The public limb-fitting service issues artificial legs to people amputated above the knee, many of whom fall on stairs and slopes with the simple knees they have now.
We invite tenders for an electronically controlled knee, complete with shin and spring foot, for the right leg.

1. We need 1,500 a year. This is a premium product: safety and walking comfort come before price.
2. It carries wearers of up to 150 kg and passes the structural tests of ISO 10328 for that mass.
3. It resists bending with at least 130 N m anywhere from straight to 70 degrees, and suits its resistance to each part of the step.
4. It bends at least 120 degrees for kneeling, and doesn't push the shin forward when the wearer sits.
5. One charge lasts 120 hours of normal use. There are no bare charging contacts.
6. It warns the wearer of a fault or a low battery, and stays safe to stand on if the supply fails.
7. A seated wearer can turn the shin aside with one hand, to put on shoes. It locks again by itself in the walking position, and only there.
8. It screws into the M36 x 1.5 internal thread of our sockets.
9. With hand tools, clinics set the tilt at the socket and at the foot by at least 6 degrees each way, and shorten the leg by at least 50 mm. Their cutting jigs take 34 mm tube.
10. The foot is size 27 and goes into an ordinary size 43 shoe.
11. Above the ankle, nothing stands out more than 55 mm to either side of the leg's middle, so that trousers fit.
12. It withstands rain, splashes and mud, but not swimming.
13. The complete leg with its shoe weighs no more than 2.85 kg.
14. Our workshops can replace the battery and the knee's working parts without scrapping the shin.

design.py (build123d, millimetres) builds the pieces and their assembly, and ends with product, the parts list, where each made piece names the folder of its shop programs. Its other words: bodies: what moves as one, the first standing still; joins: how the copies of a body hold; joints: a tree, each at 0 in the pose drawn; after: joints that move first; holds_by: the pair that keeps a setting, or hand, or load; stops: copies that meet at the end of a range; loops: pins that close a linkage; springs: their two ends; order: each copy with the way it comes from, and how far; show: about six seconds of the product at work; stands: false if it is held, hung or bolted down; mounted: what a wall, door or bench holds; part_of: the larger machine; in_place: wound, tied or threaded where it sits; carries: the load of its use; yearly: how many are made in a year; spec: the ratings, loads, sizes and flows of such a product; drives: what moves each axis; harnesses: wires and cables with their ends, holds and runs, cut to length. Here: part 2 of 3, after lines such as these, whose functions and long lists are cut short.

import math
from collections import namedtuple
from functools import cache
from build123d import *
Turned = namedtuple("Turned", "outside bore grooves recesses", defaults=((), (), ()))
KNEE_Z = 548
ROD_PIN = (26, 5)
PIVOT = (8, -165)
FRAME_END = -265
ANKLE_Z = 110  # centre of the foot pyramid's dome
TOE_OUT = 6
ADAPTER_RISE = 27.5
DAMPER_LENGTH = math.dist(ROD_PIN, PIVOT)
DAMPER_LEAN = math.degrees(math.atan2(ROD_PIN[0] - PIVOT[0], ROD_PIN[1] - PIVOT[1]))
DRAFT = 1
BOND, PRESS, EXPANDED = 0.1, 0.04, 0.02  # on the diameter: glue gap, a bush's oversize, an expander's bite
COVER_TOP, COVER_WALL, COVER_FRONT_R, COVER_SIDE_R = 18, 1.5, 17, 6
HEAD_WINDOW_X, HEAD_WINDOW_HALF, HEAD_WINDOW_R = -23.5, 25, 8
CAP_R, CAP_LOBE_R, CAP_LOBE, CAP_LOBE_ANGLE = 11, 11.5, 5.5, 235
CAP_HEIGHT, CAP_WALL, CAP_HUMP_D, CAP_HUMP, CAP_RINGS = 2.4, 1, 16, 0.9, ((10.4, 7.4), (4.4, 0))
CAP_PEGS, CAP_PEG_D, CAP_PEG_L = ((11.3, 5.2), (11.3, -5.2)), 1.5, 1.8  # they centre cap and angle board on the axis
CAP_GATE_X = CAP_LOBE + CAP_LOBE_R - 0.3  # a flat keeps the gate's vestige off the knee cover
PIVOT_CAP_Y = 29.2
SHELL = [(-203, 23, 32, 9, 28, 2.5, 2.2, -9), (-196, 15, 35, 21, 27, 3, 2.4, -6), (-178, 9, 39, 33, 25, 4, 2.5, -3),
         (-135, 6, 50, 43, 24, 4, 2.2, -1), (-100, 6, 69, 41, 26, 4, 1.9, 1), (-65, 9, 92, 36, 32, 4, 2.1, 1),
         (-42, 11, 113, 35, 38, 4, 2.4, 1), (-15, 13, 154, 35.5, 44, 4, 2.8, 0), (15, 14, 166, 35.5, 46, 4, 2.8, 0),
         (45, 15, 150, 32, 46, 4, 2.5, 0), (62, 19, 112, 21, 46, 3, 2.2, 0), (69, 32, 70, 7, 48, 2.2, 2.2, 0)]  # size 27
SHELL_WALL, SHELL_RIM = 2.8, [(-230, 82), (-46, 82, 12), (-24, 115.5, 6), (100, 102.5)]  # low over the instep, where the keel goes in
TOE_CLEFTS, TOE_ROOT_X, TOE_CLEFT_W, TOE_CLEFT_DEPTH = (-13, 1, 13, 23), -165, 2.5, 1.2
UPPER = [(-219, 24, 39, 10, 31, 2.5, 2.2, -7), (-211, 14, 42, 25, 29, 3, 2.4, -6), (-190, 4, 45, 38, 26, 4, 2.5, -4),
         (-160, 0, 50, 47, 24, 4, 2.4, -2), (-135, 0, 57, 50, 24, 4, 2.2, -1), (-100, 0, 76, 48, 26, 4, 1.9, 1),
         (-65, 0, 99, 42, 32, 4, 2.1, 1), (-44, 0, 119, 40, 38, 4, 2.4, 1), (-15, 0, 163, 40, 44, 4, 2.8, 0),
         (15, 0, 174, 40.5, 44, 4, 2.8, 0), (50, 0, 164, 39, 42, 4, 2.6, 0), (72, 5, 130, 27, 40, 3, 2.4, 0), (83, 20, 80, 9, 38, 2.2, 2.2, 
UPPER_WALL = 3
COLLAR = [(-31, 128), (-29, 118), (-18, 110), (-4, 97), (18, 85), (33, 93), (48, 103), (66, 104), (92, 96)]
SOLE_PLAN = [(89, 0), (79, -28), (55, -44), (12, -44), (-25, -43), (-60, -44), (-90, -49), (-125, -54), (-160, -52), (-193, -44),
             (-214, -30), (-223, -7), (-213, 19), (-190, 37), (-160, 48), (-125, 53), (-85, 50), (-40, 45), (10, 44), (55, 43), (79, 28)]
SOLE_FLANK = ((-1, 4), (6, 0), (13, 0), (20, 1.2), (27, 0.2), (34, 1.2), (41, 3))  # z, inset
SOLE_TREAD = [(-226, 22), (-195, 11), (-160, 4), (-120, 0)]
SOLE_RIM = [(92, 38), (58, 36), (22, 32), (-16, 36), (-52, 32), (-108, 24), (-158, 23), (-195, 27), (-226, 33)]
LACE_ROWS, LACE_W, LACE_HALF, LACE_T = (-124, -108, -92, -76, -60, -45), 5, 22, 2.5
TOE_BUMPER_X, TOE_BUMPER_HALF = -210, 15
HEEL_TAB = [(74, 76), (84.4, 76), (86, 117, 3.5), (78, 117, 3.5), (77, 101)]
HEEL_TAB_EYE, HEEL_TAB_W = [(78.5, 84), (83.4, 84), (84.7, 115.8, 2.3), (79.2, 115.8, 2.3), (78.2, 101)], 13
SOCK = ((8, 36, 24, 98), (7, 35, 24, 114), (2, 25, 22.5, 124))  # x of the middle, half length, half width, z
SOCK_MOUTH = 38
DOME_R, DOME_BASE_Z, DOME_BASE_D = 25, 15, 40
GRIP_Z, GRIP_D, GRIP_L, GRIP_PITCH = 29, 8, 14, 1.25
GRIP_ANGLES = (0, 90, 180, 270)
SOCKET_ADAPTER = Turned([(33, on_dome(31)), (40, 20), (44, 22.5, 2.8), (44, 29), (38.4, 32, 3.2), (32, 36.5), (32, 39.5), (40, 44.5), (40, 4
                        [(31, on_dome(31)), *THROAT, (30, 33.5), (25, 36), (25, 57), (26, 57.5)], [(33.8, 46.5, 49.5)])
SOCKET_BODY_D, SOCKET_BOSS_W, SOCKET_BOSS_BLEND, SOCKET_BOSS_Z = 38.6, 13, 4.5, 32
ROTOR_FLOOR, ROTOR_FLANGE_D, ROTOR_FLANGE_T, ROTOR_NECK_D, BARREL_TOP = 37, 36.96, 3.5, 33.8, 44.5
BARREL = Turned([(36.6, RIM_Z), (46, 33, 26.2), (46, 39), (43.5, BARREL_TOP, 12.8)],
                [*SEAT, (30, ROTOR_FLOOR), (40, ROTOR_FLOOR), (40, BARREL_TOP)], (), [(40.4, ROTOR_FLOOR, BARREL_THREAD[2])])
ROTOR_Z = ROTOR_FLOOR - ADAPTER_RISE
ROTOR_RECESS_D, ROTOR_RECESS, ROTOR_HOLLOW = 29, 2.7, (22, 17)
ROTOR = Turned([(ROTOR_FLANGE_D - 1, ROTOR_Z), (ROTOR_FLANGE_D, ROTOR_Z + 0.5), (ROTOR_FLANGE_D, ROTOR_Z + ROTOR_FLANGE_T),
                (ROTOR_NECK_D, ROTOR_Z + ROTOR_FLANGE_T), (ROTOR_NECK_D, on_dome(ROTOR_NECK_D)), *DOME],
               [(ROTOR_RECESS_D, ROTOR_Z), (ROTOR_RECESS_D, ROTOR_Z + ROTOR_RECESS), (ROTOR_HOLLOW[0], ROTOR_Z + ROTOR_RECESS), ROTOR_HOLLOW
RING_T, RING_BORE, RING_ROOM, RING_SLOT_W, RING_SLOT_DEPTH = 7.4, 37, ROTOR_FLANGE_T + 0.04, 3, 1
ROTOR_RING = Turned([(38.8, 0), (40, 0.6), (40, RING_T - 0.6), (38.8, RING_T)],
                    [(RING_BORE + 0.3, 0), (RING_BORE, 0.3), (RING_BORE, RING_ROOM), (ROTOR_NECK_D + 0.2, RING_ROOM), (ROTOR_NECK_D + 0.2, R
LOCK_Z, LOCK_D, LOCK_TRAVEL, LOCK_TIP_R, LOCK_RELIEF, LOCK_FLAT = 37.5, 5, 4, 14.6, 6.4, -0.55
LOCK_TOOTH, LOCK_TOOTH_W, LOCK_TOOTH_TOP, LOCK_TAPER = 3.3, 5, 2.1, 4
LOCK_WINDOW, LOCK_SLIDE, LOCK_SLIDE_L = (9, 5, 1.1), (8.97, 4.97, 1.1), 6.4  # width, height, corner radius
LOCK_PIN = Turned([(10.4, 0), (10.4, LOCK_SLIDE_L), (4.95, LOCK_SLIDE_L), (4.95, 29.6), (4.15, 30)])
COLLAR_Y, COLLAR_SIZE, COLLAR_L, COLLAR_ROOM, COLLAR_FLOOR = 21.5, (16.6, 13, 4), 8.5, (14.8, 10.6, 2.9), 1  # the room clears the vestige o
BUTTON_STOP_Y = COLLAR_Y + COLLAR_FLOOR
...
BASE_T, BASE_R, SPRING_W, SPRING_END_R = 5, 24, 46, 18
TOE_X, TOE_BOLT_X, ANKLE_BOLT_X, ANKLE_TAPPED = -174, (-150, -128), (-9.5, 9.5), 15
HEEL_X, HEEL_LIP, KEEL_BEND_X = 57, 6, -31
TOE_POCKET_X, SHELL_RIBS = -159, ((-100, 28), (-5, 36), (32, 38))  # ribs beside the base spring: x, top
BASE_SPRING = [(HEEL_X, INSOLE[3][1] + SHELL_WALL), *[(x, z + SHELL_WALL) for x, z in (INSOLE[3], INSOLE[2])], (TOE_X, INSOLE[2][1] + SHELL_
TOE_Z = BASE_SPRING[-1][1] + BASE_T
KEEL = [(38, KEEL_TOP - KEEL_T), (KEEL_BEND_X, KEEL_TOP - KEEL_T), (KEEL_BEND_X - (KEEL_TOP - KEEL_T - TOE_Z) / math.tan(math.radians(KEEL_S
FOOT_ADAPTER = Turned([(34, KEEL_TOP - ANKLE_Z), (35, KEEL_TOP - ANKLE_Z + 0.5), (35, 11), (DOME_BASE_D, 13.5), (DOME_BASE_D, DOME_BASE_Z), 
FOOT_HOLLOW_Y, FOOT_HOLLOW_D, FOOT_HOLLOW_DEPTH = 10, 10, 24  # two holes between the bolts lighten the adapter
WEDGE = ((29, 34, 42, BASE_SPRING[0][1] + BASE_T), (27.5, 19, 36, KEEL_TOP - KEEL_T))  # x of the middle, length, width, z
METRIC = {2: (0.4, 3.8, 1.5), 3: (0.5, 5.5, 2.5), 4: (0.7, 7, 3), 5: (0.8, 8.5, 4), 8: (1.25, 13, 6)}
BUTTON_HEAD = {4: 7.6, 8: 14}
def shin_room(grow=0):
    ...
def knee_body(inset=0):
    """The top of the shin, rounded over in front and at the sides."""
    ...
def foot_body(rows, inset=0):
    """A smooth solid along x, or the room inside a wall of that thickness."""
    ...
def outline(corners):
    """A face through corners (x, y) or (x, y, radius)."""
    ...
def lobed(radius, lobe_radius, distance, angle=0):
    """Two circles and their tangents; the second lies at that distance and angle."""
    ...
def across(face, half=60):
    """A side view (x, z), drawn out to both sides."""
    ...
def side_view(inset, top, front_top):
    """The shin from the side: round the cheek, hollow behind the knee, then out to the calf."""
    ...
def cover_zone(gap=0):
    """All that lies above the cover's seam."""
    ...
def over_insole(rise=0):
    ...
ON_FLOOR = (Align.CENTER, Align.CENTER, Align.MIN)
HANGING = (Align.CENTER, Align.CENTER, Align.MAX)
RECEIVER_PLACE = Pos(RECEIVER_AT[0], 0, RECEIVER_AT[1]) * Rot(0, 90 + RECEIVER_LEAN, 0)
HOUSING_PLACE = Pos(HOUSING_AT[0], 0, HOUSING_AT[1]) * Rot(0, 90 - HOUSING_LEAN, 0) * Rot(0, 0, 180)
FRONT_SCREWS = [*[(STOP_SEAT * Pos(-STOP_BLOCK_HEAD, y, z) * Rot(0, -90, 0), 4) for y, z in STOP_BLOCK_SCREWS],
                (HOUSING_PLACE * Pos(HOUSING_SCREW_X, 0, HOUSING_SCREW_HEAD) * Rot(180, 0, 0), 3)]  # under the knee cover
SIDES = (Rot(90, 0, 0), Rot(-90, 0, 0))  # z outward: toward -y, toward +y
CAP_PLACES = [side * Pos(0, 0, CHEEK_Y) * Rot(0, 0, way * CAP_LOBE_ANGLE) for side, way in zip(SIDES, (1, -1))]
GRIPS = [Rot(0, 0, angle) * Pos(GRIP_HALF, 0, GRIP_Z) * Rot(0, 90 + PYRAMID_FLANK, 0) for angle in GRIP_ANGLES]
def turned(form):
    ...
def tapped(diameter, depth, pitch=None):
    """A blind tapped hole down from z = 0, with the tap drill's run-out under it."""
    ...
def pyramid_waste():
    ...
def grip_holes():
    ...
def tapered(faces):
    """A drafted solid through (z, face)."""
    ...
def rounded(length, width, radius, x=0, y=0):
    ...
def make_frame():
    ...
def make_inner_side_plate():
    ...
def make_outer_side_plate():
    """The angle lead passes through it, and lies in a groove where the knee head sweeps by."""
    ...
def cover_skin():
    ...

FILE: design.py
@cache
def cover_room():
    """The room under the cover: the frame's top, and the window that the knee head swings through."""
    with BuildPart(mode=Mode.PRIVATE) as room:
        add(knee_body(COVER_WALL))
        add(across(side_view(COVER_WALL, COVER_TOP - COVER_WALL - 0.4, COVER_TOP)), mode=Mode.INTERSECT)
        with BuildSketch(Plane.XY.offset(-5)):
            with Locations((HEAD_WINDOW_X + 50, 0)):
                RectangleRounded(100, 2 * HEAD_WINDOW_HALF, HEAD_WINDOW_R)
        extrude(amount=30)
        with BuildSketch(Plane.YZ):
            Polygon((-30.4, -120), (30.4, -120), (30.4, 4), (HEAD_WINDOW_HALF - 1, 15), (1 - HEAD_WINDOW_HALF, 15), (-30.4, 4), align=None)
        extrude(amount=70, dir=(1, 0, 0))
    return room.part


def make_knee_cover():
    """Wraps the front of the knee, snaps over the two axis bosses and hooks behind the cheeks."""
    with BuildPart() as cover:
        add(cover_skin())
        add(cover_room(), mode=Mode.SUBTRACT)
        add(cover_zone(SEAM_GAP), mode=Mode.INTERSECT)
        add(across(lobed(CAP_R + 0.3, CAP_LOBE_R + 0.3, CAP_LOBE, CAP_LOBE_ANGLE)), mode=Mode.SUBTRACT)
    return cover.part


def make_axis_cap():
    with BuildPart() as cap:
        with BuildSketch():
            add(lobed(CAP_R, CAP_LOBE_R, CAP_LOBE))
        extrude(amount=CAP_HEIGHT)
        fillet(cap.edges().group_by(Axis.Z)[-1], 0.8)
        split(bisect_by=Plane.YZ.offset(CAP_GATE_X), keep=Keep.BOTTOM)
        with Locations((0, 0, CAP_HEIGHT)):
            Cone(CAP_HUMP_D / 2, CAP_HUMP_D / 2 - 1.5, CAP_HUMP, align=ON_FLOOR)
        for outer, inner in CAP_RINGS:
            with Locations((0, 0, CAP_HEIGHT + CAP_HUMP)):
                Cone(outer / 2, outer / 2 - 0.4, 0.5, align=ON_FLOOR)
                if inner:
                    Cone(inner / 2, inner / 2 + 0.4, 0.5, align=ON_FLOOR, mode=Mode.SUBTRACT)
        with BuildSketch():
            add(lobed(CAP_R - CAP_WALL, CAP_LOBE_R - CAP_WALL, CAP_LOBE))
        extrude(amount=CAP_HEIGHT - 1.2, mode=Mode.SUBTRACT)
        Cone(CAP_HUMP_D / 2 + 1, CAP_HUMP_D / 2 - 2, CAP_HEIGHT + CAP_HUMP - 1.2, align=ON_FLOOR, mode=Mode.SUBTRACT)
        with Locations(*[(x, y, -CAP_PEG_L) for x, y in CAP_PEGS]):
            Cylinder(CAP_PEG_D / 2, CAP_PEG_L + CAP_HEIGHT - 1.2, align=ON_FLOOR)
        chamfer(cap.edges().group_by(Axis.Z)[0], 0.3)
    return cap.part


# ---- Foot shell and shoe
@cache
def shell_form():
    with BuildPart(mode=Mode.PRIVATE) as skin:
        add(foot_body(tuple(SHELL)))
        add(over_insole(), mode=Mode.INTERSECT)
        for y in TOE_CLEFTS:
            cleft = Solid.make_box(50, TOE_CLEFT_W, 30, Plane((TOE_ROOT_X - 50, y - TOE_CLEFT_W / 2, SHELL[0][4] + 3)))
            add(cleft - Pos(0, 0, -TOE_CLEFT_DEPTH) * foot_body(tuple(SHELL)), mode=Mode.SUBTRACT)
    return skin.part


@cache
def shell_room():
    """The springs' toe goes into a pocket; ribs hold their sides and ends, and a lip snaps over their heel."""
    heel_top = BASE_SPRING[0][1] + BASE_T
    with BuildPart(mode=Mode.PRIVATE) as ribs:
        for x, top, window in ((TOE_POCKET_X, SHELL_RIM[0][1], TOE_Z + KEEL_TOE_T), *[(x, top, top) for x, top in SHELL_RIBS]):
            with Locations((x, 0)):
                Box(SHELL_WALL, 100, top, align=ON_FLOOR)
                Box(SHELL_WALL, SPRING_W, window, align=ON_FLOOR, mode=Mode.SUBTRACT)
        for x, top in ((TOE_X - 15, TOE_Z + KEEL_TOE_T), (HEEL_X + 15, heel_top)):
            with Locations((x, 0)):
                Box(30, SHELL_WALL, top, align=ON_FLOOR)
        with Locations((HEEL_X - HEEL_LIP + 15, 0, heel_top)):
            Box(30, 80, SHELL_WALL, align=ON_FLOOR)
    return (foot_body(tuple(SHELL), SHELL_WALL) & over_insole(SHELL_WALL)) - ribs.part


def over_shell():
    return across(outline([*SHELL_RIM, (SHELL_RIM[-1][0], 200), (SHELL_RIM[0][0], 200)]), 70)


def make_foot_shell():
    with BuildPart() as shell:
        add(shell_form())
        add(over_shell(), mode=Mode.SUBTRACT)
        add(shell_room(), mode=Mode.SUBTRACT)
    return shell.part


def sole_view():
    with BuildSketch(mode=Mode.PRIVATE) as sketch:
        with BuildLine():
            Spline(*SOLE_TREAD, tangents=((1, -0.4), (1, 0)))
            Polyline(SOLE_TREAD[-1], (60, 0), (SOLE_RIM[0][0], 6), SOLE_RIM[0])
            Spline(*SOLE_RIM)
            Line(SOLE_RIM[-1], SOLE_TREAD[0])
        make_face()
    return sketch.sketch


def make_shoe_sole():
    with BuildPart() as sole:
        for z, inset in SOLE_FLANK:
            with BuildSketch(Plane.XY.offset(z)):
                with BuildLine():
                    Spline(*[(x - inset * (x + 67) / 155, y - inset * y / 48) for x, y in SOLE_PLAN], periodic=True)
                make_face()
        loft()
        add(across(sole_view(), 70), mode=Mode.INTERSECT)
        add(foot_body(tuple(UPPER), UPPER_WALL) & over_insole(), mode=Mode.SUBTRACT)
    return sole.part


def make_shoe_upper():
    with BuildPart() as upper:
        add(foot_body(tuple(UPPER)))
        with BuildSketch(Plane.XY.offset(SOLE_RIM[0][1] - 8), mode=Mode.PRIVATE) as trim:
            with Locations((LACE_ROWS[0], 0)):
                SlotCenterToCenter(2 * LACE_HALF, LACE_W - 1, rotation=90)
            for a, b in zip(LACE_ROWS, LACE_ROWS[1:]):
                for way in (1, -1):
                    SlotCenterPoint(((a + b) / 2, 0), (b - 1, way * LACE_HALF), LACE_W)
            with Locations((TOE_BUMPER_X - 10, UPPER[0][7])):
                RectangleRounded(20, 2 * TOE_BUMPER_HALF, 5)
        add(extrude(trim.sketch, amount=110, mode=Mode.PRIVATE) & Pos(-1, 0, LACE_T - 1) * foot_body(tuple(UPPER), -1))
        with BuildSketch(Plane.XZ):
            with BuildLine():
                Spline(*SOLE_RIM)
                Polyline(SOLE_RIM[-1], (SOLE_RIM[-1][0], COLLAR[0][1]), COLLAR[0])
                Spline(*COLLAR)
                Line(COLLAR[-1], SOLE_RIM[0])
            make_face()
        extrude(amount=70, both=True, mode=Mode.INTERSECT)
        add(foot_body(tuple(UPPER), UPPER_WALL), mode=Mode.SUBTRACT)
    return upper.part


def make_heel_tab():
    with BuildPart() as tab:
        add(across(outline(HEEL_TAB), HEEL_TAB_W / 2))
        add(across(outline(HEEL_TAB_EYE)), mode=Mode.SUBTRACT)
        add(foot_body(tuple(UPPER)), mode=Mode.SUBTRACT)
    return tab.part


def make_sock():
    """Only the cuff, which gathers round the foot adapter"""
    with BuildPart() as sock:
        for inset, mode in ((0, Mode.ADD), (1.5, Mode.SUBTRACT)):
            for x, length, width, z in SOCK:
                with BuildSketch(Plane((x, 0, z - inset))):
                    Ellipse(length - inset, width - inset)
            loft(mode=mode)
        with Locations((0, 0, SOCK[-1][-1])):
            Hole(SOCK_MOUTH / 2)
    return sock.part


# ---- Foot
def leaf(underside, heel_t, toe_t, radius):
    """A strip that runs from heel to toe: bent down once and up once, tapered between the bends, with rounded ends."""
    (x0, z0), (x1, _), (x2, z2), (x3, _) = underside
    shift = math.tan(math.atan2(z0 - z2, x1 - x2) / 2)
    with BuildPart(mode=Mode.PRIVATE) as strip:
        add(across(outline([(x0, z0), (x1, z0, radius), (x2, z2, radius + toe_t), (x3, z2), (x3, z2 + toe_t), (x2 - shift * toe_t, z2 + toe_t, radius),
                            (x1 - shift * heel_t, z0 + heel_t, radius + heel_t), (x0, z0 + heel_t)]), SPRING_W / 2))
        fillet(strip.edges().filter_by(Axis.Z), SPRING_END_R)
    return strip.part


def make_keel_spring():
    with BuildPart() as keel:
        add(leaf(KEEL, KEEL_T, KEEL_TOE_T, KEEL_R))
        with Locations(*[(x, 0, KEEL_TOP) for x in ANKLE_BOLT_X]):
            Hole(9 / 2)
        with Locations(*[(x, 0, TOE_Z) for x in TOE_BOLT_X]):
            Hole(5.5 / 2)
    return keel.part


def make_base_spring():
    with BuildPart() as base:
        add(leaf(BASE_SPRING, BASE_T, BASE_T, BASE_R))
        with Locations(*[Pos(x, 0, TOE_Z - BASE_T) * Rot(180, 0, 0) for x in TOE_BOLT_X]):
            CounterSinkHole(5.5 / 2, 11.2 / 2, counter_sink_angle=90)
    return base.part


def make_heel_wedge():
    with BuildPart() as wedge:
        for x, length, width, z in WEDGE:
            with BuildSketch(Plane((x, 0, z))):
                RectangleRounded(length, width, 8)
        loft()
    return wedge.part


def make_foot_adapter():
    with BuildPart() as adapter:
        add(turned(FOOT_ADAPTER))
        add(pyramid_waste(), mode=Mode.SUBTRACT)
        with Locations(*[Rot(0, 0, -TOE_OUT) * Pos(x, 0, KEEL_TOP - ANKLE_Z) * Rot(180, 0, 0) for x in ANKLE_BOLT_X]):
            add(tapped(8, ANKLE_TAPPED), mode=Mode.SUBTRACT)
        with Locations(*[Rot(0, 0, -TOE_OUT) * Pos(0, y, KEEL_TOP - ANKLE_Z) for y in (FOOT_HOLLOW_Y, -FOOT_HOLLOW_Y)]):
            Cylinder(FOOT_HOLLOW_D / 2, FOOT_HOLLOW_DEPTH, align=ON_FLOOR, mode=Mode.SUBTRACT)
    return adapter.part


# ---- Pylon and its clamp
def make_pylon_receiver():
    with BuildPart() as receiver:
        add(turned(PYLON_RECEIVER))
        add(grip_holes(), mode=Mode.SUBTRACT)
    return receiver.part


def make_pylon_tube():
    with BuildPart() as tube:
        add(turned(TUBE))
        for first, pitch, count, depth in TICKS:
            with Locations(*[(depth - TUBE_D / 2 - TICK_R, 0, first + k * pitch) for k in range(count)]):
                Cylinder(TICK_R, TUBE_D, rotation=(90, 0, 180), mode=Mode.SUBTRACT)
    return tube.part


def make_pylon_bung():
    """Snaps into the clamp and shuts the tube's top; rain runs off through the clamp's slit."""
    return turned(BUNG)


def make_pylon_gauge():
    with BuildPart() as gauge:
        with BuildSketch(Plane.XZ.rotated((0, 0, -20))):
            with Locations((PYLON_BORE / 2, 0)):
                Rectangle(GAUGE[0], 5, align=(Align.MAX, Align.MIN))
        revolve(axis=Axis.Z, revolution_arc=220)
    return gauge.part


def make_pylon_board():
    with BuildPart() as board:
        Cylinder(PYLON_BOARD_D / 2, BOARD_T, align=ON_FLOOR)
    return board.part


def make_tube_clamp():
    with BuildPart() as clamp:
        for lip, height in ((0, CLAMP_TOP - FRAME_END), (CLAMP_LIP, CLAMP_FLANGE)):
            with BuildSketch():
                add(lobed(CLAMP_R + lip, CLAMP_LUG_R + lip, CLAMP_LUG_X))
            extrude(amount=height)
        add(turned(Turned([(TUBE_D + 1.05, 0), (TUBE_D + 0.05, 0.5), (TUBE_D + 0.05, TUBE_DEPTH)])), mode=Mode.SUBTRACT)
        Hole(TUBE_BORE / 2)
        with BuildSketch(Plane.XZ.offset(CLAMP_HEAD_Y)):
            with Locations(*[(CLAMP_SCREW_X + 5, z - FRAME_END) for z in CLAMP_SCREW_Z]):
                SlotCenterToCenter(10, CLAMP_HEAD_D)
        extrude(amount=20, mode=Mode.SUBTRACT)
        for diameter, length in ((5.5, 20), (5, -20)):
            with BuildSketch(Plane.XZ):
                with Locations(*[(CLAMP_SCREW_X, z - FRAME_END) for z in CLAMP_SCREW_Z]):
                    Circle(diameter / 2)
            extrude(amount=length, mode=Mode.SUBTRACT)
        Box(TUBE_D, CLAMP_SLIT, 2 * TUBE_DEPTH, align=(Align.MIN, Align.CENTER, Align.MIN), mode=Mode.SUBTRACT)
    return clamp.part


# ---- Socket adapter and rotation adapter
def socket_bosses():
    """The round body from below, with a blended boss for each set screw."""
    with BuildSketch(mode=Mode.PRIVATE) as sketch:
        Circle(SOCKET_BODY_D / 2)
        with PolarLocations(SOCKET_BODY_D / 2, len(GRIP_ANGLES)):
            Rectangle(2 * SOCKET_BOSS_BLEND, SOCKET_BOSS_W)
        fillet([corner for corner in sketch.vertices() if Vector(corner).length < SOCKET_BODY_D / 2 + 1], SOCKET_BOSS_BLEND)
    return sketch.sketch


def make_socket_adapter():
    with BuildPart() as adapter:
        add(turned(SOCKET_ADAPTER))
        with BuildSketch():
            Circle(SOCKET_BODY_D)
            add(socket_bosses(), mode=Mode.SUBTRACT)
        extrude(amount=SOCKET_BOSS_Z, mode=Mode.SUBTRACT)
        add(grip_holes(), mode=Mode.SUBTRACT)
    return adapter.part


def make_adapter_barrel():
    with BuildPart() as barrel:
        add(turned(BARREL))
        add(grip_holes(), mode=Mode.SUBTRACT)
        split(bisect_by=Plane.XZ.offset(COLLAR_Y), keep=Keep.BOTTOM)
        with BuildSketch(Plane.XZ):
            with Locations((0, LOCK_Z)):
                RectangleRounded(*LOCK_WINDOW)
        extrude(amount=COLLAR_Y, mode=Mode.SUBTRACT)
    return barrel.part


def lock_wedge(near, far):
    """The corners of the lock's tooth or notch, at those distances from the tooth's wide inner end."""
    half = lambda along: LOCK_TOOTH_W / 2 - along * math.tan(math.radians(LOCK_TAPER))
    return [(half(near), near), (half(far), far), (-half(far), far), (-half(near), near)]


def make_adapter_rotor():
    with BuildPart() as rotor:
        add(turned(ROTOR))
        add(pyramid_waste(), mode=Mode.SUBTRACT)
        with BuildSketch(Plane.XY.offset(ROTOR_Z)):
            add(outline([(x, -LOCK_TIP_R - along) for x, along in lock_wedge(-2, 6)]))
        extrude(amount=ROTOR_RECESS, mode=Mode.SUBTRACT)
    return rotor.part


def make_rotor_ring():
    """Its skirt is screwed tight on the barrel's floor, and is the greased bearing of the rotor's flange."""
    with BuildPart() as ring:
        add(turned(ROTOR_RING))
        with Locations((0, 0, RING_T)):
            Box(50, RING_SLOT_W, RING_SLOT_DEPTH, align=HANGING, mode=Mode.SUBTRACT)
    return ring.part

def make_lock_pin():
    """A flat slide with a tapered tooth, which the spring wedges into the rotor's notch. Pushed in, it lets the rotor's rim pass behind the tooth."""
    with BuildPart() as pin:
        add(turned(LOCK_PIN))
        extrude(rounded(*LOCK_SLIDE), amount=LOCK_PIN.outside[-1][1], dir=(0, 0, 1), mode=Mode.INTERSECT)
        with Locations((0, LOCK_FLAT)):
            Box(2 * LOCK_SLIDE[0], LOCK_D, LOCK_TOOTH + LOCK_RELIEF, align=(Align.CENTER, Align.MIN, Align.MIN), mode=Mode.SUBTRACT)
        with BuildSketch(Plane.XZ.offset(-LOCK_FLAT)):
            add(outline(lock_wedge(0, LOCK_TOOTH)))
        extrude(amount=LOCK_TOOTH_TOP - LOCK_FLAT, dir=(0, 1, 0))
    return pin.part


def make_button_collar():
    with BuildPart() as collar:
        with BuildSketch():
            add(rounded(*COLLAR_SIZE))
        extrude(amount=COLLAR_L)
        with BuildSketch(Plane.XY.offset(COLLAR_FLOOR)):
            add(rounded(*COLLAR_ROOM))
        extrude(amount=COLLAR_L, mode=Mode.SUBTRACT)
        Hole((LOCK_D + 0.2) / 2)
    return collar.part


def button_skin():
    width, height, length = BUTTON_SIZE
    with BuildPart(mode=Mode.PRIVATE) as skin:
        add(tapered([(0, rounded(width, height, 2.8)), (BUTTON_SPRING_SEAT, rounded(width - 0.3, height - 0.3, 2.8)), (length, rounded(*BUTTON_TIP, 2.8))]))
        chamfer(skin.edges().group_by(Axis.Z)[-1], 0.7)
    return skin.part


def button_room():
    depth = LOCK_TIP_R + LOCK_PIN.outside[-1][1] - BUTTON_Y
    return turned(Turned([(7.5, 0), (7.2, BUTTON_SPRING_SEAT), (LOCK_D + 0.12, BUTTON_SPRING_SEAT), (LOCK_D - 0.02, depth)]))


def make_button():
    with BuildPart() as button:
        add(button_skin())
        add(button_room(), mode=Mode.SUBTRACT)
    return button.part


# ---- Knee head, axle and stops
def make_knee_pyramid():
    """The knee axle passes through its spigot, and so holds and clocks it."""
    with BuildPart() as pyramid:
        add(turned(KNEE_PYRAMID))
        add(pyramid_waste(), mode=Mode.SUBTRACT)
        with BuildSketch(Plane.XZ):
            Circle(AXLE_D / 2)
        extrude(amount=SPIGOT_D, both=True, mode=Mode.SUBTRACT)
        with BuildSketch(Plane.YZ):
            Circle((AXLE_SCREW_D + 0.5) / 2)
        extrude(amount=-SPIGOT_D, mode=Mode.SUBTRACT)
    return pyramid.part


def make_knee_head():
    with BuildPart() as head:
        add(across(outline(HEAD), HEAD_HALF))
        with BuildSketch():
            with Locations((EYE_SLOT_X + 20, 0)):
                RectangleRounded(40, EYE_SLOT_W, EYE_SLOT_R)
        extrude(amount=20, both=True, mode=Mode.SUBTRACT)
        add(turned(Turned([(SPIGOT_D, SPIGOT_FLOOR), (SPIGOT_D, DOME_BASE_Z - 0.5), (SPIGOT_D + 1, DOME_BASE_Z)])), mode=Mode.SUBTRACT)
        for way in (1, -1):
            with Locations(Pos(0, way * HEAD_HALF, 0) * Rot(-90 * way, 0, 0)):
                CounterSinkHole(AXLE_D / 2, AXLE_D / 2 + 0.4, counter_sink_angle=90)
            with Locations(Pos(ROD_PIN[0], way * HEAD_HALF, ROD_PIN[1]) * Rot(-90 * way, 0, 0)):
                CounterSinkHole(ROD_PIN_D / 2, 1.12 * ROD_PIN_SCREW[0], counter_sink_angle=90)
        with BuildSketch(Plane.YZ):
            Circle(AXLE_SCREW_D / 2)
        extrude(amount=HEAD[0][0], mode=Mode.SUBTRACT)
        with Locations(*[Pos(STOP_SCREW_X, y, LUG_UNDER) * Rot(180, 0, 0) for y in (STOP_Y, -STOP_Y)]):
            add(tapped(3, STOP_TAPPED), mode=Mode.SUBTRACT)
    return head.part


def make_knee_axle():
    with BuildPart() as axle:
        add(turned(AXLE))
        with Locations((AXLE_FLAT_X, 0, 0)):
            Box(2, AXLE_D, AXLE_FLAT_W, align=(Align.MAX, Align.CENTER, Align.CENTER), mode=Mode.SUBTRACT)
    return axle.part


def make_magnet_cup():
    return turned(MAGNET_CUP)


def make_axis_insert():
    return turned(AXIS_INSERT)


def make_stop_block():
    """Both flexion stops land on it with their whole face, and its two ears pass their load to the side plates."""
    with BuildPart() as block:
        add(across(outline(STOP_BLOCK), STOP_BLOCK_HALF))
        with BuildSketch():
            for way in (1, -1):
                Polygon((0, way * STOP_SEAT_HALF), (STOP_BLOCK_BEVEL, way * STOP_BLOCK_HALF), (0, way * STOP_BLOCK_HALF), align=None)
        extrude(amount=25, both=True, mode=Mode.SUBTRACT)
        for way in (1, -1):
            with BuildSketch(Plane.XZ.offset(way * (SIDE_BOSS_Y - 0.1))):
                add(outline([*STOP_REBATE, (STOP_REBATE[1][0], STOP_REBATE[0][1])]))
            extrude(amount=5, dir=(0, -way, 0), mode=Mode.SUBTRACT)
        with BuildSketch(Plane.YZ):
            Circle(KEY_HOLE_D / 2)
            with Locations(STOP_BLOCK_SCREWS[-1]):
                Circle((4 - METRIC[4][0]) / 2)
        extrude(amount=25, mode=Mode.SUBTRACT)
        with Locations(*[Pos(0, y, z) * Rot(0, -90, 0) for y, z in STOP_BLOCK_SCREWS]):
            add(tapped(4, STOP_BLOCK_TAPPED), mode=Mode.SUBTRACT)
    return block.part


def make_stop_sleeve():
    return turned(STOP_SLEEVE)


def make_flexion_stop():
    with BuildPart() as stop:
        add(across(outline(STOP_PAD)))
        add(tapered([(STOP_UNDER, rounded(100, STOP_W - 0.5, 1)), (LUG_UNDER, rounded(100, STOP_W, 1))]), mode=Mode.INTERSECT)
        with Locations((STOP_CORE_X, 0)):
            add(turned(STOP_CORE), mode=Mode.SUBTRACT)
        with Locations(Pos(STOP_SCREW_X, 0, STOP_UNDER) * Rot(180, 0, 0)):
            CounterBoreHole(STOP_SLEEVE.outside[0][0] / 2, 6.8 / 2, LUG_UNDER - STOP_UNDER - STOP_SLEEVE.outside[1][1])
    return stop.part


def make_rod_pin():
    with BuildPart() as pin:
        add(turned(EYE_PIN))
        with Locations(Pos(0, 0, ROD_PIN_HALF), Rot(180, 0, 0) * Pos(0, 0, ROD_PIN_HALF)):
            add(tapped(ROD_PIN_SCREW[0], EYE_PIN_TAPPED), mode=Mode.SUBTRACT)
    return pin.part


# ---- Damper
def rib_step(edge):
    return [*edge, (BLOCK_BACK + 12, edge[-1][1]), (BLOCK_BACK + 12, edge[0][1])]


def cartridge_seat(bottom, top):
    diameter, length = CARTRIDGE
    return turned(Turned([(CARTRIDGE_THROAT, bottom), (CARTRIDGE_THROAT, top - length), (diameter, top - length), (diameter, top)]))


def make_cylinder_block():
    """Bending: under the piston, flexion valve, low gallery, check valve, riser, over the piston.
    Straightening: over the piston, riser, extension valve, low gallery, reservoir, suction valves, under the piston."""
    with BuildPart() as block:
        add(across(outline(BLOCK), BLOCK_HALF))
        fillet(block.edges().filter_by(Axis.Z).group_by(Axis.X)[0], BLOCK_EDGE_R)
        with Locations((STEP_X, 0, VALVE_FACE)):
            Box(20, 2 * BLOCK_HALF, 20, align=(Align.MIN, Align.CENTER, Align.MAX), mode=Mode.SUBTRACT)
        # cooling ribs
        for way in (1, -1):
            for y, edge in RIB_STEPS:
                with BuildSketch(Plane.XZ.offset(way * y)):
                    add(outline(rib_step(edge)))
                extrude(amount=BLOCK_HALF, dir=(0, -way, 0), mode=Mode.SUBTRACT)
            for k in range(RIB_COUNT):
                with BuildSketch(Plane.XZ.offset(way * BLOCK_HALF)):
                    with BuildLine():
                        FilletPolyline(*[(p[0] - k * RIB_PITCH, p[1]) for p in RIB_GROOVE], radius=RIB_GROOVE[1][2])
                        offset(amount=RIB_GROOVE_W / 2)
                    make_face()
                extrude(amount=RIB_DEPTH, dir=(0, way, 0), mode=Mode.SUBTRACT)
        # bore, reservoir and the four cartridge seats between them
        thread, pitch, start, _ = GUIDE_THREAD
        tap_z = GUIDE_Z + start - 1.5 * pitch
        add(turned(Turned([(BORE_D, BORE_FLOOR), (BORE_D, tap_z - 2.4), (thread - pitch, tap_z - 1.5), (thread - pitch, tap_z), (thread, tap_z), (thread, BLOCK_TOP)])), mode=Mode.SUBTRACT)
        Cylinder(RESERVOIR_D / 2, RESERVOIR_TOP, align=ON_FLOOR, mode=Mode.SUBTRACT)
        with Locations(RELIEF_AT, *SUCTION_AT):
            add(cartridge_seat(RESERVOIR_TOP, BORE_FLOOR), mode=Mode.SUBTRACT)
        # valve bores, with pockets that key the sleeves
        with Locations((VALVE_X, VALVE_Y), (VALVE_X, -VALVE_Y)):
            Cylinder(VALVE_D / 2, VALVE_TOP, align=ON_FLOOR, mode=Mode.SUBTRACT)
            with Locations((0, 0, LOW_GALLERY_Z)):
                add(turned(UNDERCUT), mode=Mode.SUBTRACT)
        with BuildSketch(Plane.XY.offset(VALVE_FACE)):
            with Locations((VALVE_X, VALVE_Y), (VALVE_X, -VALVE_Y)):
                RectangleRounded(*SLEEVE_POCKET)
        extrude(amount=SLEEVE_POCKET_DEPTH, mode=Mode.SUBTRACT)
        # riser, from a spot face that drains to the back
        with BuildSketch(Plane.XY.offset(RISER_SPOT_Z)):
            SlotCenterPoint((BLOCK_BACK, 0), (RISER_X, 0), RISER_SPOT_W)
        extrude(amount=BLOCK_TOP - RISER_SPOT_Z, mode=Mode.SUBTRACT)
        with Locations((RISER_X, 0)):
            add([cartridge_seat(LOW_GALLERY_Z, RISER_FLOOR), turned(Turned([(RISER_D, RISER_FLOOR), (RISER_D, RISER_SPOT_Z)]))], mode=Mode.SUBTRACT)
        with Locations(ROD_SIDE_PORT):
            Cylinder(ROD_SIDE_D / 2, 2 * ROD_SIDE_L, mode=Mode.SUBTRACT)
        # lead-ins for the seals
        for x, y, z, diameter in ((0, 0, BLOCK_BOTTOM, RESERVOIR_D), *[(VALVE_X, y, VALVE_FACE + SLEEVE_POCKET_DEPTH, VALVE_D) for y in (VALVE_Y, -VALVE_Y)]):
            with Locations((x, y, z)):
                Cone(diameter / 2 + 0.4, diameter / 2, 0.4, align=ON_FLOOR, mode=Mode.SUBTRACT)
        # galleries
        for mouth, way, depth in GALLERIES:
            with Locations(Plane(mouth, z_dir=way)):
                Cylinder(GALLERY_D / 2, depth, align=ON_FLOOR, mode=Mode.SUBTRACT)
                Cylinder(PLUG_D / 2, PLUG_TAPPED, align=ON_FLOOR, mode=Mode.SUBTRACT)
        # screws of the force sensor and the motor plate
        with Locations(*[Pos(x, y, BLOCK_BOTTOM) * Rot(180, 0, 0) for x, y in SENSOR_SCREWS]):
            add(tapped(3, SENSOR_TAPPED), mode=Mode.SUBTRACT)
        with Locations(*[Pos(x, 0, VALVE_FACE) * Rot(180, 0, 0) for x in PLATE_SCREW_X]):
            add(tapped(3, PLATE_TAPPED), mode=Mode.SUBTRACT)
    return block.part


def make_rod_guide():
    with BuildPart() as guide:
        add(turned(GUIDE))
        with Locations(*[(0, y, GUIDE.outside[-1][1]) for y in (GUIDE_KEY_Y, -GUIDE_KEY_Y)]):
            Hole(GUIDE_KEY[0] / 2, GUIDE_KEY[1])
    return guide.part


def make_piston():
    return turned(PISTON)


def make_piston_rod():
    return turned(ROD)


def make_rod_eye():
    with BuildPart() as eye:
        add(across(outline(EYE), EYE_W / 2))
        sides = eye.faces().filter_by(Axis.Y).edges()
        chamfer([edge for edge in sides if edge.center().Z > 0.1 - EYE_L], EYE_CHAMFER)
        with BuildSketch(Plane.XZ):
            Circle(EYE_BUSH[1] / 2)
        extrude(amount=EYE_W, both=True, mode=Mode.SUBTRACT)
        with Locations(Pos(0, 0, -EYE_L) * Rot(180, 0, 0)):
            add(tapped(ROD_THREAD[0], EYE_TAPPED, ROD_THREAD[1]), mode=Mode.SUBTRACT)
        Cylinder((ROD_THREAD[0] - ROD_THREAD[1]) / 2, EYE_L, align=HANGING, mode=Mode.SUBTRACT)
    return eye.part


def make_extension_buffer():
    return make_ring(*BUFFER)


def make_reservoir_piston():
    return turned(RESERVOIR_PISTON)


def make_coil_spring(spring):
    return make_ring(spring["outer"] - 2 * spring["wire"], spring["outer"], spring["fitted_length"])


def make_reservoir_spring():
    return make_coil_spring(RESERVOIR_SPRING)


def make_button_spring():
    return make_coil_spring(BUTTON_SPRING)


def make_valve_sleeve():
    """The flats of its flange set the ports' angle in the block."""
    with BuildPart() as sleeve:
        add(turned(SLEEVE))
        Box(SLEEVE_FLATS, 2 * SLEEVE_FLANGE_D, 2 * SLEEVE_L, mode=Mode.INTERSECT)
        with BuildSketch(Plane.XZ):
            for diameter, z in SLEEVE_PORTS:
                with Locations((0, z)):
                    Circle(diameter / 2)
        extrude(amount=VALVE_D, both=True, mode=Mode.SUBTRACT)
    return sleeve.part


def make_valve_core():
    """Oil runs from the sleeve's ports down two flutes to the waist. From 47 degrees on it passes only two slits, which run out at 85:
    they meter the stance, 0.4 mm2 down to none."""
    with BuildPart() as core:
        add(turned(CORE))
        with BuildSketch(Plane.XY.offset(CORE_HEAD_Z - 0.5)):
            with Locations((0, FLUTE_Y + 1), (0, -FLUTE_Y - 1)):
                SlotCenterToCenter(2, FLUTE_W, rotation=90)
        extrude(amount=CORE_L, mode=Mode.SUBTRACT)
        with BuildSketch(Plane.XY.offset(SLEEVE_PORTS[1][1])):
            Circle(CORE_D)
            add(outline(METER_FLOOR), mode=Mode.SUBTRACT)
        extrude(amount=METER_W / 2, both=True, mode=Mode.SUBTRACT)
        with Locations(*[(way * (TANG_W / 2 + 1), 0, CORE.outside[0][1]) for way in (1, -1)]):
            Box(2, CORE_D, TANG_L, align=ON_FLOOR, mode=Mode.SUBTRACT)
    return core.part


def make_coupler():
    """The set screw pushes it off centre along the slot, where the tang is free."""
    with BuildPart() as coupler:
        add(turned(COUPLER))
        with Locations((0, 0, COUPLER_L)):
            Box(COUPLER_SLOT_W, 10, COUPLER_SLOT, align=HANGING, mode=Mode.SUBTRACT)
        with BuildSketch(Plane.XZ):
            with Locations((0, COUPLER_SCREW_Z)):
                Circle(COUPLER_SCREW[0] / 2)
        extrude(amount=5, mode=Mode.SUBTRACT)
    return coupler.part


def make_motor_plate():
    """Holds the sleeves and cores in the block, and carries both gearmotors."""
    height = VALVE_FACE - BLOCK_BOTTOM
    thread, pitch, length = MOTOR_NOSE
    with BuildPart() as plate:
        with BuildSketch():
            add(outline(PLATE))
        extrude(amount=height)
        with Locations((VALVE_X, VALVE_Y), (VALVE_X, -VALVE_Y)):
            Hole(STEM_HOLE_D / 2)
            Cylinder((thread - pitch) / 2, height - PLATE_ROOF, align=ON_FLOOR, mode=Mode.SUBTRACT)
            Cylinder(thread / 2, length + 2, align=ON_FLOOR, mode=Mode.SUBTRACT)
            with Locations((0, 0, height)):
                Cylinder(PLATE_RECESS_D / 2, PLATE_RECESS, align=HANGING, mode=Mode.SUBTRACT)
                Cone(PLATE_RECESS_D / 2, PLATE_RECESS_D / 2 + SLEEVE_LEAD_IN, SLEEVE_LEAD_IN, align=HANGING, mode=Mode.SUBTRACT)
        with Locations(*[Pos(x, 0, 0) * Rot(180, 0, 0) for x in PLATE_SCREW_X]):
            Hole(3.4 / 2)
        with Locations((VALVE_X, 0)):
            Box(20, *PLATE_HEAD_SLOT, align=ON_FLOOR, mode=Mode.SUBTRACT)
        with Locations(*[Pos(VALVE_X, y, 0) * Rot(180, 0, 0) for y in (COVER_SCREW_Y, -COVER_SCREW_Y)]):
            add(tapped(2, COVER_TAPPED), mode=Mode.SUBTRACT)
    return plate.part


def damper_cover_body(inset=0):
    taper = MOTOR_COVER_L * math.tan(math.radians(DRAFT))
    return tapered([(z, rounded(2 * r, 2 * (VALVE_Y + r), r - 0.5)) for z, r in ((0, MOTOR_COVER_R - inset), (MOTOR_COVER_L - inset, MOTOR_COVER_R - inset - taper))])


def make_damper_cover():
    with BuildPart() as cover:
        add(damper_cover_body())
        with BuildSketch():
            SlotCenterToCenter(2 * COVER_SCREW_Y, 5.4, rotation=90)
        extrude(amount=MOTOR_COVER_EAR)
        add(damper_cover_body(MOTOR_COVER_WALL), mode=Mode.SUBTRACT)
        with Locations((0, VALVE_Y), (0, -VALVE_Y)):
            Hole(MOTOR_LEAD_D / 2)
        with Locations((0, COVER_SCREW_Y), (0, -COVER_SCREW_Y)):
            Hole(2.4 / 2)
    return cover.part


def sensor_waist():
    """The hub from below, where it swells round the spring's pocket."""
    with BuildSketch(mode=Mode.PRIVATE) as sketch:
        Rectangle(2 * SENSOR_HUB, 2 * SENSOR_HALF)
        Circle(SPRING_CUP_D / 2)
        fillet([corner for corner in sketch.vertices() if 1 < abs(corner.Y) < SPRING_CUP_D / 2], SPRING_CUP_BLEND)
    return sketch.sketch


def make_force_sensor():
    """The damper's foot: its load passes through two gauged posts beside the spring's pocket."""
    with BuildPart() as sensor:
        with BuildSketch(Plane.XY.offset(SENSOR_FLANGE_Z)):
            add(outline(SENSOR_FLANGE))
        extrude(amount=BLOCK_BOTTOM - SENSOR_FLANGE_Z)
        with BuildSketch(Plane.XY.offset(SPRING_CUP_Z)):
            add(sensor_waist())
        extrude(amount=SENSOR_FLANGE_Z - SPRING_CUP_Z)
        add(across(outline([(-SENSOR_HUB, SPRING_CUP_Z), (-SENSOR_HUB, SENSOR_UNDER, SENSOR_HUB_R), (SENSOR_HUB, SENSOR_UNDER, SENSOR_HUB_R), (SENSOR_HUB, SPRING_CUP_Z)]), SENSOR_HALF))
        with Locations((0, 0, BLOCK_BOTTOM)):
            Cylinder((RESERVOIR_D - 0.06) / 2, SENSOR_PILOT, align=ON_FLOOR)
        chamfer(sensor.edges().group_by(Axis.Z)[-1], 0.4)
        with Locations((0, 0, SPRING_FLOOR)):
            Cylinder(SPRING_POCKET_D / 2, BLOCK_BOTTOM, align=ON_FLOOR, mode=Mode.SUBTRACT)
        with Locations((VENT_X, 0)):
            Hole(VENT_D / 2)
        with BuildSketch(Plane.XZ):
            Circle(PIVOT_PIN_D / 2)
        extrude(amount=SENSOR_HALF, both=True, mode=Mode.SUBTRACT)
        Cylinder(PIVOT_SCREW[0] / 2, -SENSOR_UNDER, align=HANGING, mode=Mode.SUBTRACT)
        with Locations(*SENSOR_SCREWS):
            Hole(3.4 / 2)
    return sensor.part


def make_pivot_pin():
    """Runs right through the damper's foot; with its set screw backed off, it pushes out."""
    with BuildPart() as pin:
        add(turned(PIVOT_PIN))
        with Locations((0, PIVOT_FLAT, 0)):
            Box(PIVOT_PIN_D, 2, PIVOT_FLAT_W, align=(Align.CENTER, Align.MAX, Align.CENTER), mode=Mode.SUBTRACT)
    return pin.part


def make_pivot_insert():
    return turned(PIVOT_INSERT)


def make_pivot_cap():
    return turned(PIVOT_CAP)


# ---- Electronics
def housing_plan(inset):
    ends = {0: inset, HOUSING[2][0]: HOUSING[2][0] - inset}
    return outline([(ends.get(x, x), math.copysign(abs(y) - inset, y), r - inset) for x, y, r in HOUSING])


def housing_body(inset=0):
    taper = HOUSING_H * math.tan(math.radians(-0.6 if inset else 0.6))
    with BuildPart(mode=Mode.PRIVATE) as body:
        add(tapered([(inset, housing_plan(inset + 0.2)), (HOUSING_H, housing_plan(inset + 0.2 + taper))]))
        fillet(body.edges().group_by(Axis.Z)[0], HOUSING_R - inset)
    return body.part


def make_electronics_housing():
    length, width, y = HOUSING_FOOT
    with BuildPart() as housing:
        add(housing_body())
        for way in (1, -1):
            add(tapered([(z, rounded(60, thick, 0.4, 0, way * HOUSING_PRONG_Y)) for z, thick in ((0, width), (HOUSING_R, width), (HOUSING_H, width - 0.3))]) & across(outline(HOUSING_PRONG)))
        with Locations((HOUSING_SCREW_X, 0)):
            add(turned(Turned([(7.8, HOUSING_SEAT), (8, HOUSING_R), (7.6, HOUSING_INSERT_Z)], [(3.5, HOUSING_SEAT), (3.4, 0), (4, 0), (4, HOUSING_INSERT_Z)])))
        add(tapered([(z, rounded(4.2 - by, 9 - by, 0.4, HOUSING[2][0] - 1)) for z, by in ((0, 0.1), (HOUSING_R, 0), (HOUSING_INSERT_Z, 0.2))]))
        add(housing_body(HOUSING_WALL), mode=Mode.SUBTRACT)
        wall = HOUSING_PLACE.inverse() * shin_room(-BOND)
        for x in HOUSING_FEET_X:
            for way in (1, -1):
                add(tapered([(-8, rounded(length - 0.3, width - 0.3, 0.4, x, way * y)), (0, rounded(length, width, 0.5, x, way * y))]) & wall)
        with Locations(*[(x, 0) for x in BOARD_SCREW_X]):
            add(turned(Turned([(4.4, -3.4), (4.7, 0), (4.7, HOUSING_WALL), (4.5, BOARD_Z)])))
            add(turned(Turned([(PILOT_D, -2.4), (PILOT_D, BOARD_Z)])), mode=Mode.SUBTRACT)
        floor = housing.faces().filter_by(Plane.XY).sort_by(SortBy.AREA)[-2:]
        fillet([edge for side in floor for root in side.inner_wires() for edge in root.edges()], ROOT_R)
    return housing.part


def hood(inset=0):
    with BuildPart(mode=Mode.PRIVATE) as body:
        add(tapered([(max(z - inset, 0), rounded(end - start - 2.3 * inset, 2 * (half - inset), 2.7 - inset, (start + end - 0.3 * inset) / 2)) for z, start, end, half in HOOD]))
        fillet(body.edges().group_by(Axis.Z)[-1], HOUSING_R - inset)
    return body.part


def seal_mouth():
    return Solid.extrude(Plane.YZ.offset(SEAL_X[0]) * outline(SEAL_MOUTH).face(), (SEAL_X[1] - SEAL_X[0], 0, 0))


def make_lead_seal():
    """Fills the hood's mouth, which looks down, and grips the six leads."""
    with BuildPart() as seal:
        add(seal_mouth())
        with BuildSketch(Plane.YZ.offset(SEAL_X[1])):
            add(rounded(*SEAL_FLANGE, y=SEAL_HOLE_Z))
        extrude(amount=SEAL_X[2] - SEAL_X[1])
        with BuildSketch(Plane.YZ):
            for y, diameter in SEAL_HOLES.values():
                with Locations((y, SEAL_HOLE_Z)):
                    Circle(diameter / 2)
        extrude(amount=SEAL_X[2], both=True, mode=Mode.SUBTRACT)
    return seal.part


def make_electronics_lid():
    """Shuts the whole housing, on a bead of silicone. Two cups reach down to the board, so that the same screws hold both."""
    depth = HOUSING_H - BOARD_Z - BOARD_T
    with BuildPart() as lid:
        with BuildSketch():
            add(housing_plan(0))
        extrude(amount=HOUSING_WALL)
        add(hood())
        add([hood(HOUSING_WALL), seal_mouth()], mode=Mode.SUBTRACT)
        with Locations(*[(x, 0) for x in BOARD_SCREW_X[1:]]):
            add(turned(Turned([(LID_CUP_D - 0.4, -depth), (LID_CUP_D, 0)])))
            add(turned(Turned([(BOARD_HOLE_D, -depth), (BOARD_HOLE_D, HOUSING_WALL - depth), (4.6, HOUSING_WALL - depth), (5, HOUSING_WALL)])), mode=Mode.SUBTRACT)
        with Locations(BEEPER_AT):
            Hole(SOUND_HOLE_D / 2)
    return lid.part


def make_main_board():
    with BuildPart() as board:
        with BuildSketch():
            with Locations((sum(BOARD_X) / 2, 0)):
                RectangleRounded(BOARD_X[1] - BOARD_X[0], 2 * BOARD_HALF, BOARD_CORNER_R)
            with Locations(*[(x, 0) for x in BOARD_SCREW_X]):
                Circle(BOARD_HOLE_D / 2, mode=Mode.SUBTRACT)
        extrude(amount=BOARD_T)
    return board.part


def make_angle_board():
    with BuildPart() as board:
        with BuildSketch():
            add(lobed(CAP_R - ANGLE_BOARD_INSET, CAP_LOBE_R - ANGLE_BOARD_INSET, CAP_LOBE))
            with Locations(*CAP_PEGS):
                Circle((CAP_PEG_D + BOND) / 2, mode=Mode.SUBTRACT)
        extrude(amount=ANGLE_BOARD_T)
    return board.part

def receiver_room():
    with BuildPart(mode=Mode.PRIVATE) as room:
        Cone(RECEIVER_R - RECEIVER_WALL, RECEIVER_R - RECEIVER_WALL - 0.6, RECEIVER_H - RECEIVER_WALL, align=ON_FLOOR)
        fillet(room.edges().group_by(Axis.Z)[-1], INSIDE_R)
    return room.part


def make_charging_receiver():
    with BuildPart() as receiver:
        Cone(RECEIVER_R, RECEIVER_R - 0.7, RECEIVER_H + RECEIVER_RIM_H, align=ON_FLOOR)
        fillet(receiver.edges().group_by(Axis.Z)[-1], 0.9)
        with Locations((0, 0, RECEIVER_H)):
            Cone(RECEIVER_RIM_R, RECEIVER_RIM_R + 0.3, RECEIVER_RIM_H, align=ON_FLOOR, mode=Mode.SUBTRACT)
        add(receiver_room(), mode=Mode.SUBTRACT)
    return receiver.part


# ---- Bought parts
def make_ring(bore, outside, length):
    with BuildPart() as ring:
        Cylinder(outside / 2, length, align=ON_FLOOR)
        if bore:
            Hole(bore / 2)
    return ring.part


def make_bush(bore, outside, length):
    return make_ring(bore, outside + PRESS, length)


def make_backup_ring():
    bore, outside, thickness = BACKUP_RING
    with BuildPart() as ring:
        add(make_ring(*BACKUP_RING))
        with Locations((0, (bore + outside) / 4, thickness / 2)):
            Box(4 * thickness, outside - bore, SCARF_GAP, rotation=(0, SCARF_ANGLE, 0), mode=Mode.SUBTRACT)
    return ring.part


def make_slab(length, width, height):
    with BuildPart() as slab:
        Box(length, width, height, align=ON_FLOOR)
        fillet(slab.edges().filter_by(Axis.X), min(width, height) / 5)
    return slab.part


def make_o_ring(bore, cord):
    with BuildPart() as ring:
        Torus((bore + cord) / 2, cord / 2)
    return ring.part


def keyed(contour, key, depth):
    with BuildPart(mode=Mode.PRIVATE) as screw:
        add(turned(Turned(contour)))
        with BuildSketch(Plane.XY.offset(contour[-1][1])):
            RegularPolygon(key / 2, 6, major_radius=False)
        extrude(amount=-depth, mode=Mode.SUBTRACT)
    return screw.part


def shank(d, length):
    tip = min(0.12 * d, 0.6)
    return [(d - 2 * tip, -length), (d, tip - length)]


def make_cap_screw(d, length):
    _, head, key = METRIC[d]
    return keyed([*shank(d, length), (d, 0), (head, 0), (head, 0.9 * d), (head - 0.16 * d, d)], key, 0.55 * d)


def make_button_screw(d, length):
    return keyed([*shank(d, length), (d, 0), (BUTTON_HEAD[d], 0), (BUTTON_HEAD[d], 0.08 * d), (0.8 * d, 0.55 * d, d)], 0.625 * d, 0.35 * d)


def make_countersunk_screw(d, length):
    return keyed([*shank(d, length), (d, -0.62 * d), (2.24 * d, 0)], 0.6 * d, 0.45 * d)


def make_set_screw(d, length):
    return keyed([*shank(d, length), (d, 0)], d / 2, min(0.39 * length, 0.6 * d))


def make_toe_nut():
    with BuildPart() as nut:
        add(turned(Turned([(7.9, 0), (9.3, 0.5), (9.3, 4.2), (7.9, 4.7)], [(5, 0), (5, 4.7)])))
        with BuildSketch():
            RegularPolygon(8 / 2, 6, major_radius=False)
        extrude(amount=5, mode=Mode.INTERSECT)
    return nut.part


def make_tapping_screw(length):
    return keyed([(0.4, -length), (2.2, 1.76 - length), (2.2, 0), (4.2, 0), (4.2, 1.06), (2.8, 1.83)], 1.6, 1)


def make_heat_insert(d, length):
    return turned(Turned([(d + 1, -length), (d + 1, 0)], [(d, -length), (d, 0)]))


def make_cartridge(diameter, length):
    """A ball, seat and spring in one insert; its inside is not drawn."""
    return turned(Turned([(diameter - 0.6, 0), (diameter + EXPANDED, 1), (diameter + EXPANDED, length)], [(diameter / 2, 0), (diameter / 2, length)]))


def make_gearmotor():
    with BuildPart() as motor:
        Cylinder(MOTOR_D / 2, MOTOR_L, align=HANGING)
        Cylinder(MOTOR_NOSE[0] / 2, MOTOR_NOSE[2], align=ON_FLOOR)
        Cylinder(MOTOR_SHAFT[0] / 2 + 0.02, 2 * MOTOR_NOSE[2], mode=Mode.SUBTRACT)
    return motor.part


def make_gearmotor_shaft():
    diameter, length = MOTOR_SHAFT
    with BuildPart() as shaft:
        with Locations((0, 0, length)):
            Cylinder(diameter / 2, length + MOTOR_NOSE[2], align=HANGING)
        with Locations((0, -MOTOR_FLAT, MOTOR_NOSE[2] + 0.5)):
            Box(diameter, 1, length, align=(Align.CENTER, Align.MAX, Align.MIN), mode=Mode.SUBTRACT)
    return shaft.part


# ---- Places
KNEE = Pos(0, 0, KNEE_Z)
TOP = KNEE * Pos(0, 0, ADAPTER_RISE)
ANKLE = Pos(0, 0, ANKLE_Z)
FOOT = Rot(0, 0, -TOE_OUT)
DAMPER = KNEE * Pos(PIVOT[0], 0, PIVOT[1]) * Rot(0, DAMPER_LEAN, 0)
TRAY = KNEE * HOUSING_PLACE
CALF = KNEE * RECEIVER_PLACE
FLIP = Rot(180, 0, 0)
AXIS_ENDS = [KNEE * side for side in SIDES]
CAP_SEATS = [KNEE * place for place in CAP_PLACES]
PIVOT_ENDS = [KNEE * Pos(PIVOT[0], 0, PIVOT[1]) * side for side in SIDES]
PIN_ENDS = [KNEE * Pos(ROD_PIN[0], 0, ROD_PIN[1]) * side for side in SIDES]
VALVES = [DAMPER * Pos(VALVE_X, y, 0) for y in (-VALVE_Y, VALVE_Y)]  # flexion, extension
GAUGE_SEATS = [DAMPER * Pos(GAUGE_AT[0], y, GAUGE_AT[2]) for y in (GAUGE_AT[1], -GAUGE_AT[1])]  # one on each post
LOCK = KNEE * Pos(0, 0, LOCK_Z) * SIDES[0]
PLUG_SEATS = [DAMPER * Plane(mouth, z_dir=way).location * FLIP for mouth, way, _ in GALLERIES]


def up(z):
    return Pos(0, 0, z)


def middle(groove):
    return (groove[1] + groove[2]) / 2


if __name__ == "__main__":
    assembly = Compound(children=[
        TOP * make_socket_adapter(),  # Socket adapter-1
        *[TOP * grip * up(GRIP_L) * make_set_screw(GRIP_D, GRIP_L) for grip in GRIPS],  # Socket set screw
        TOP * make_adapter_rotor(),  # Adapter rotor-1
        KNEE * make_adapter_barrel(),  # Adapter barrel-1
        KNEE * up(ROTOR_FLOOR) * make_rotor_ring(),  # Rotor ring-1
        LOCK * up(LOCK_TIP_R) * make_lock_pin(),  # Lock pin-1
        LOCK * up(COLLAR_Y) * make_button_collar(),  # Button collar-1
        LOCK * up(BUTTON_STOP_Y) * make_button_spring(),  # Button spring-1
        LOCK * up(BUTTON_Y) * make_button(),  # Button-1
        *[KNEE * grip * up(GRIP_L) * make_set_screw(GRIP_D, GRIP_L) for grip in GRIPS],  # Knee set screw
        KNEE * make_knee_pyramid(),  # Knee pyramid-1
        KNEE * make_knee_head(),  # Knee head-1
        AXIS_ENDS[1] * make_knee_axle(),  # Knee axle-1
        KNEE * Pos(AXLE_FLAT_X - 12, 0, 0) * Rot(0, -90, 0) * make_set_screw(AXLE_SCREW_D, 12),  # Axle screw-1
        AXIS_ENDS[1] * up(MAGNET_FACE - MAGNET_CUP.outside[-1][1]) * make_magnet_cup(),  # Magnet cup-1
        AXIS_ENDS[1] * up(MAGNET_FACE - MAGNET[1]) * make_ring(0, *MAGNET),  # Angle magnet-1
        *[KNEE * Pos(0, y, 0) * make_flexion_stop() for y in (-STOP_Y, STOP_Y)],  # Flexion stop
        *[KNEE * Pos(STOP_SCREW_X, y, LUG_UNDER) * FLIP * make_stop_sleeve() for y in (-STOP_Y, STOP_Y)],  # Stop sleeve
        *[KNEE * Pos(STOP_SCREW_X, y, STOP_SCREW_SEAT) * FLIP * make_cap_screw(3, 12) for y in (-STOP_Y, STOP_Y)],  # Stop screw
        PIN_ENDS[0] * make_rod_pin(),  # Rod pin-1
        *[end * up(HEAD_HALF) * make_countersunk_screw(*ROD_PIN_SCREW) for end in PIN_ENDS],  # Rod pin screw
        KNEE * make_frame(),  # Frame-1
        KNEE * make_knee_cover(),  # Knee cover-1
        KNEE * make_inner_side_plate(),  # Inner side plate-1
        KNEE * make_outer_side_plate(),  # Outer side plate-1
        *[end * up(AXIS_INSERT_Y) * make_axis_insert() for end in AXIS_ENDS],  # Axis insert
        *[end * up(AXIS_INSERT_Y + AXIS_INSERT.bore[1][1]) * make_ring(*NEEDLE_BEARING) for end in AXIS_ENDS],  # Needle bearing
        *[end * up(AXIS_INSERT_Y - THRUST_WASHER[2]) * make_ring(*THRUST_WASHER) for end in AXIS_ENDS],  # Thrust washer
        *[seat * make_axis_cap() for seat in CAP_SEATS],  # Axis cap
        CAP_SEATS[1] * up(ANGLE_BOARD_T) * FLIP * make_angle_board(),  # Angle board-1
        KNEE * STOP_SEAT * make_stop_block(),  # Stop block-1
        *[KNEE * place * make_countersunk_screw(d, 10) for place, d in FRONT_SCREWS[:-1]],  # Block screw
        *[end * up(PIVOT_INSERT_Y) * make_pivot_insert() for end in PIVOT_ENDS],  # Pivot insert
        *[end * up(PIVOT_INSERT_Y) * make_bush(*PIVOT_BUSH) for end in PIVOT_ENDS],  # Pivot bush
        DAMPER * SIDES[0] * make_pivot_pin(),  # Pivot pin-1
        DAMPER * up(PIVOT_FLAT - PIVOT_SCREW[1]) * FLIP * make_set_screw(*PIVOT_SCREW),  # Pivot screw-1
        *[end * up(PIVOT_CAP_Y) * make_pivot_cap() for end in PIVOT_ENDS],  # Pivot cap
        DAMPER * make_cylinder_block(),  # Cylinder block-1
        *[DAMPER * Pos(x, y, BORE_FLOOR - CARTRIDGE[1]) * make_cartridge(*CARTRIDGE) for x, y in SUCTION_AT],  # Suction valve
        DAMPER * Pos(RISER_X, 0, RISER_FLOOR - CARTRIDGE[1]) * make_cartridge(*CARTRIDGE),  # Check valve-1
        DAMPER * Pos(*RELIEF_AT, BORE_FLOOR - CARTRIDGE[1]) * make_cartridge(*CARTRIDGE),  # Relief valve-1
        *[seat * make_button_screw(PLUG_D, PLUG_L) for seat in PLUG_SEATS],  # Gallery plug
        DAMPER * Pos(RISER_X, 0, RISER_PLUG_Z) * make_ring(0, RISER_D + EXPANDED, RISER_PLUG_L),  # Riser plug-1
        DAMPER * up(GUIDE_Z) * make_rod_guide(),  # Rod guide-1
        DAMPER * up(GUIDE_Z + BACKUP_Z - GUIDE_SEAL_W / 2) * make_o_ring(21.5, 1.5),  # Guide O-ring-1
        DAMPER * up(GUIDE_Z + BACKUP_Z) * make_backup_ring(),  # Back-up ring-1
        DAMPER * up(GUIDE_Z) * make_ring(*BUFFER_WASHER),  # Buffer washer-1
        DAMPER * up(GUIDE_Z + ROD_BUSH_Z - ROD_SEAL[2]) * make_ring(*ROD_SEAL),  # Rod seal-1
        DAMPER * up(GUIDE_Z + ROD_BUSH_Z) * make_bush(*ROD_BUSH),  # Rod bush-1
        DAMPER * up(BLOCK_TOP) * make_ring(*WIPER),  # Wiper-1
        DAMPER * up(GUIDE_Z - BUFFER[2]) * make_extension_buffer(),  # Extension buffer-1
        DAMPER * up(PISTON_Z) * make_piston(),  # Piston-1
        DAMPER * up(PISTON_Z + PISTON_RING_Z) * make_ring(*PISTON_RING),  # Piston seal-1
        DAMPER * up(PISTON_Z + PISTON_L) * make_piston_rod(),  # Piston rod-1
        DAMPER * up(DAMPER_LENGTH) * make_rod_eye(),  # Rod eye-1
        PIN_ENDS[0] * up(-EYE_BUSH[2] / 2) * make_bush(*EYE_BUSH),  # Eye bush-1
        DAMPER * up(RESERVOIR_PISTON_Z) * make_reservoir_piston(),  # Reservoir piston-1
        DAMPER * up(RESERVOIR_PISTON_Z + middle(RESERVOIR_PISTON.grooves[0])) * make_o_ring(19.5, 1.5),  # Reservoir O-ring-1
        DAMPER * up(SPRING_FLOOR) * make_reservoir_spring(),  # Reservoir spring-1
        *[valve * up(VALVE_FACE) * make_valve_sleeve() for valve in VALVES],  # Valve sleeve
        *[valve * up(VALVE_FACE + middle(groove)) * make_o_ring(7.5, 1) for valve in VALVES for groove in SLEEVE.grooves[:2]],  # Sleeve O-ring
        *[valve * up(VALVE_FACE) * make_valve_core() for valve in VALVES],  # Valve core
        *[valve * up(VALVE_FACE + middle(CORE.grooves[0])) * make_o_ring(3.2, 1) for valve in VALVES],  # Stem O-ring
        *[valve * up(COUPLER_Z) * make_coupler() for valve in VALVES],  # Coupler
        *[valve * up(COUPLER_Z + COUPLER_SCREW_Z) * SIDES[0] * up(MOTOR_FLAT + COUPLER_SCREW[1]) * make_set_screw(*COUPLER_SCREW) for valve in VALVES],  # Coupler screw
        *[valve * up(BLOCK_BOTTOM) * make_gearmotor() for valve in VALVES],  # Gearmotor
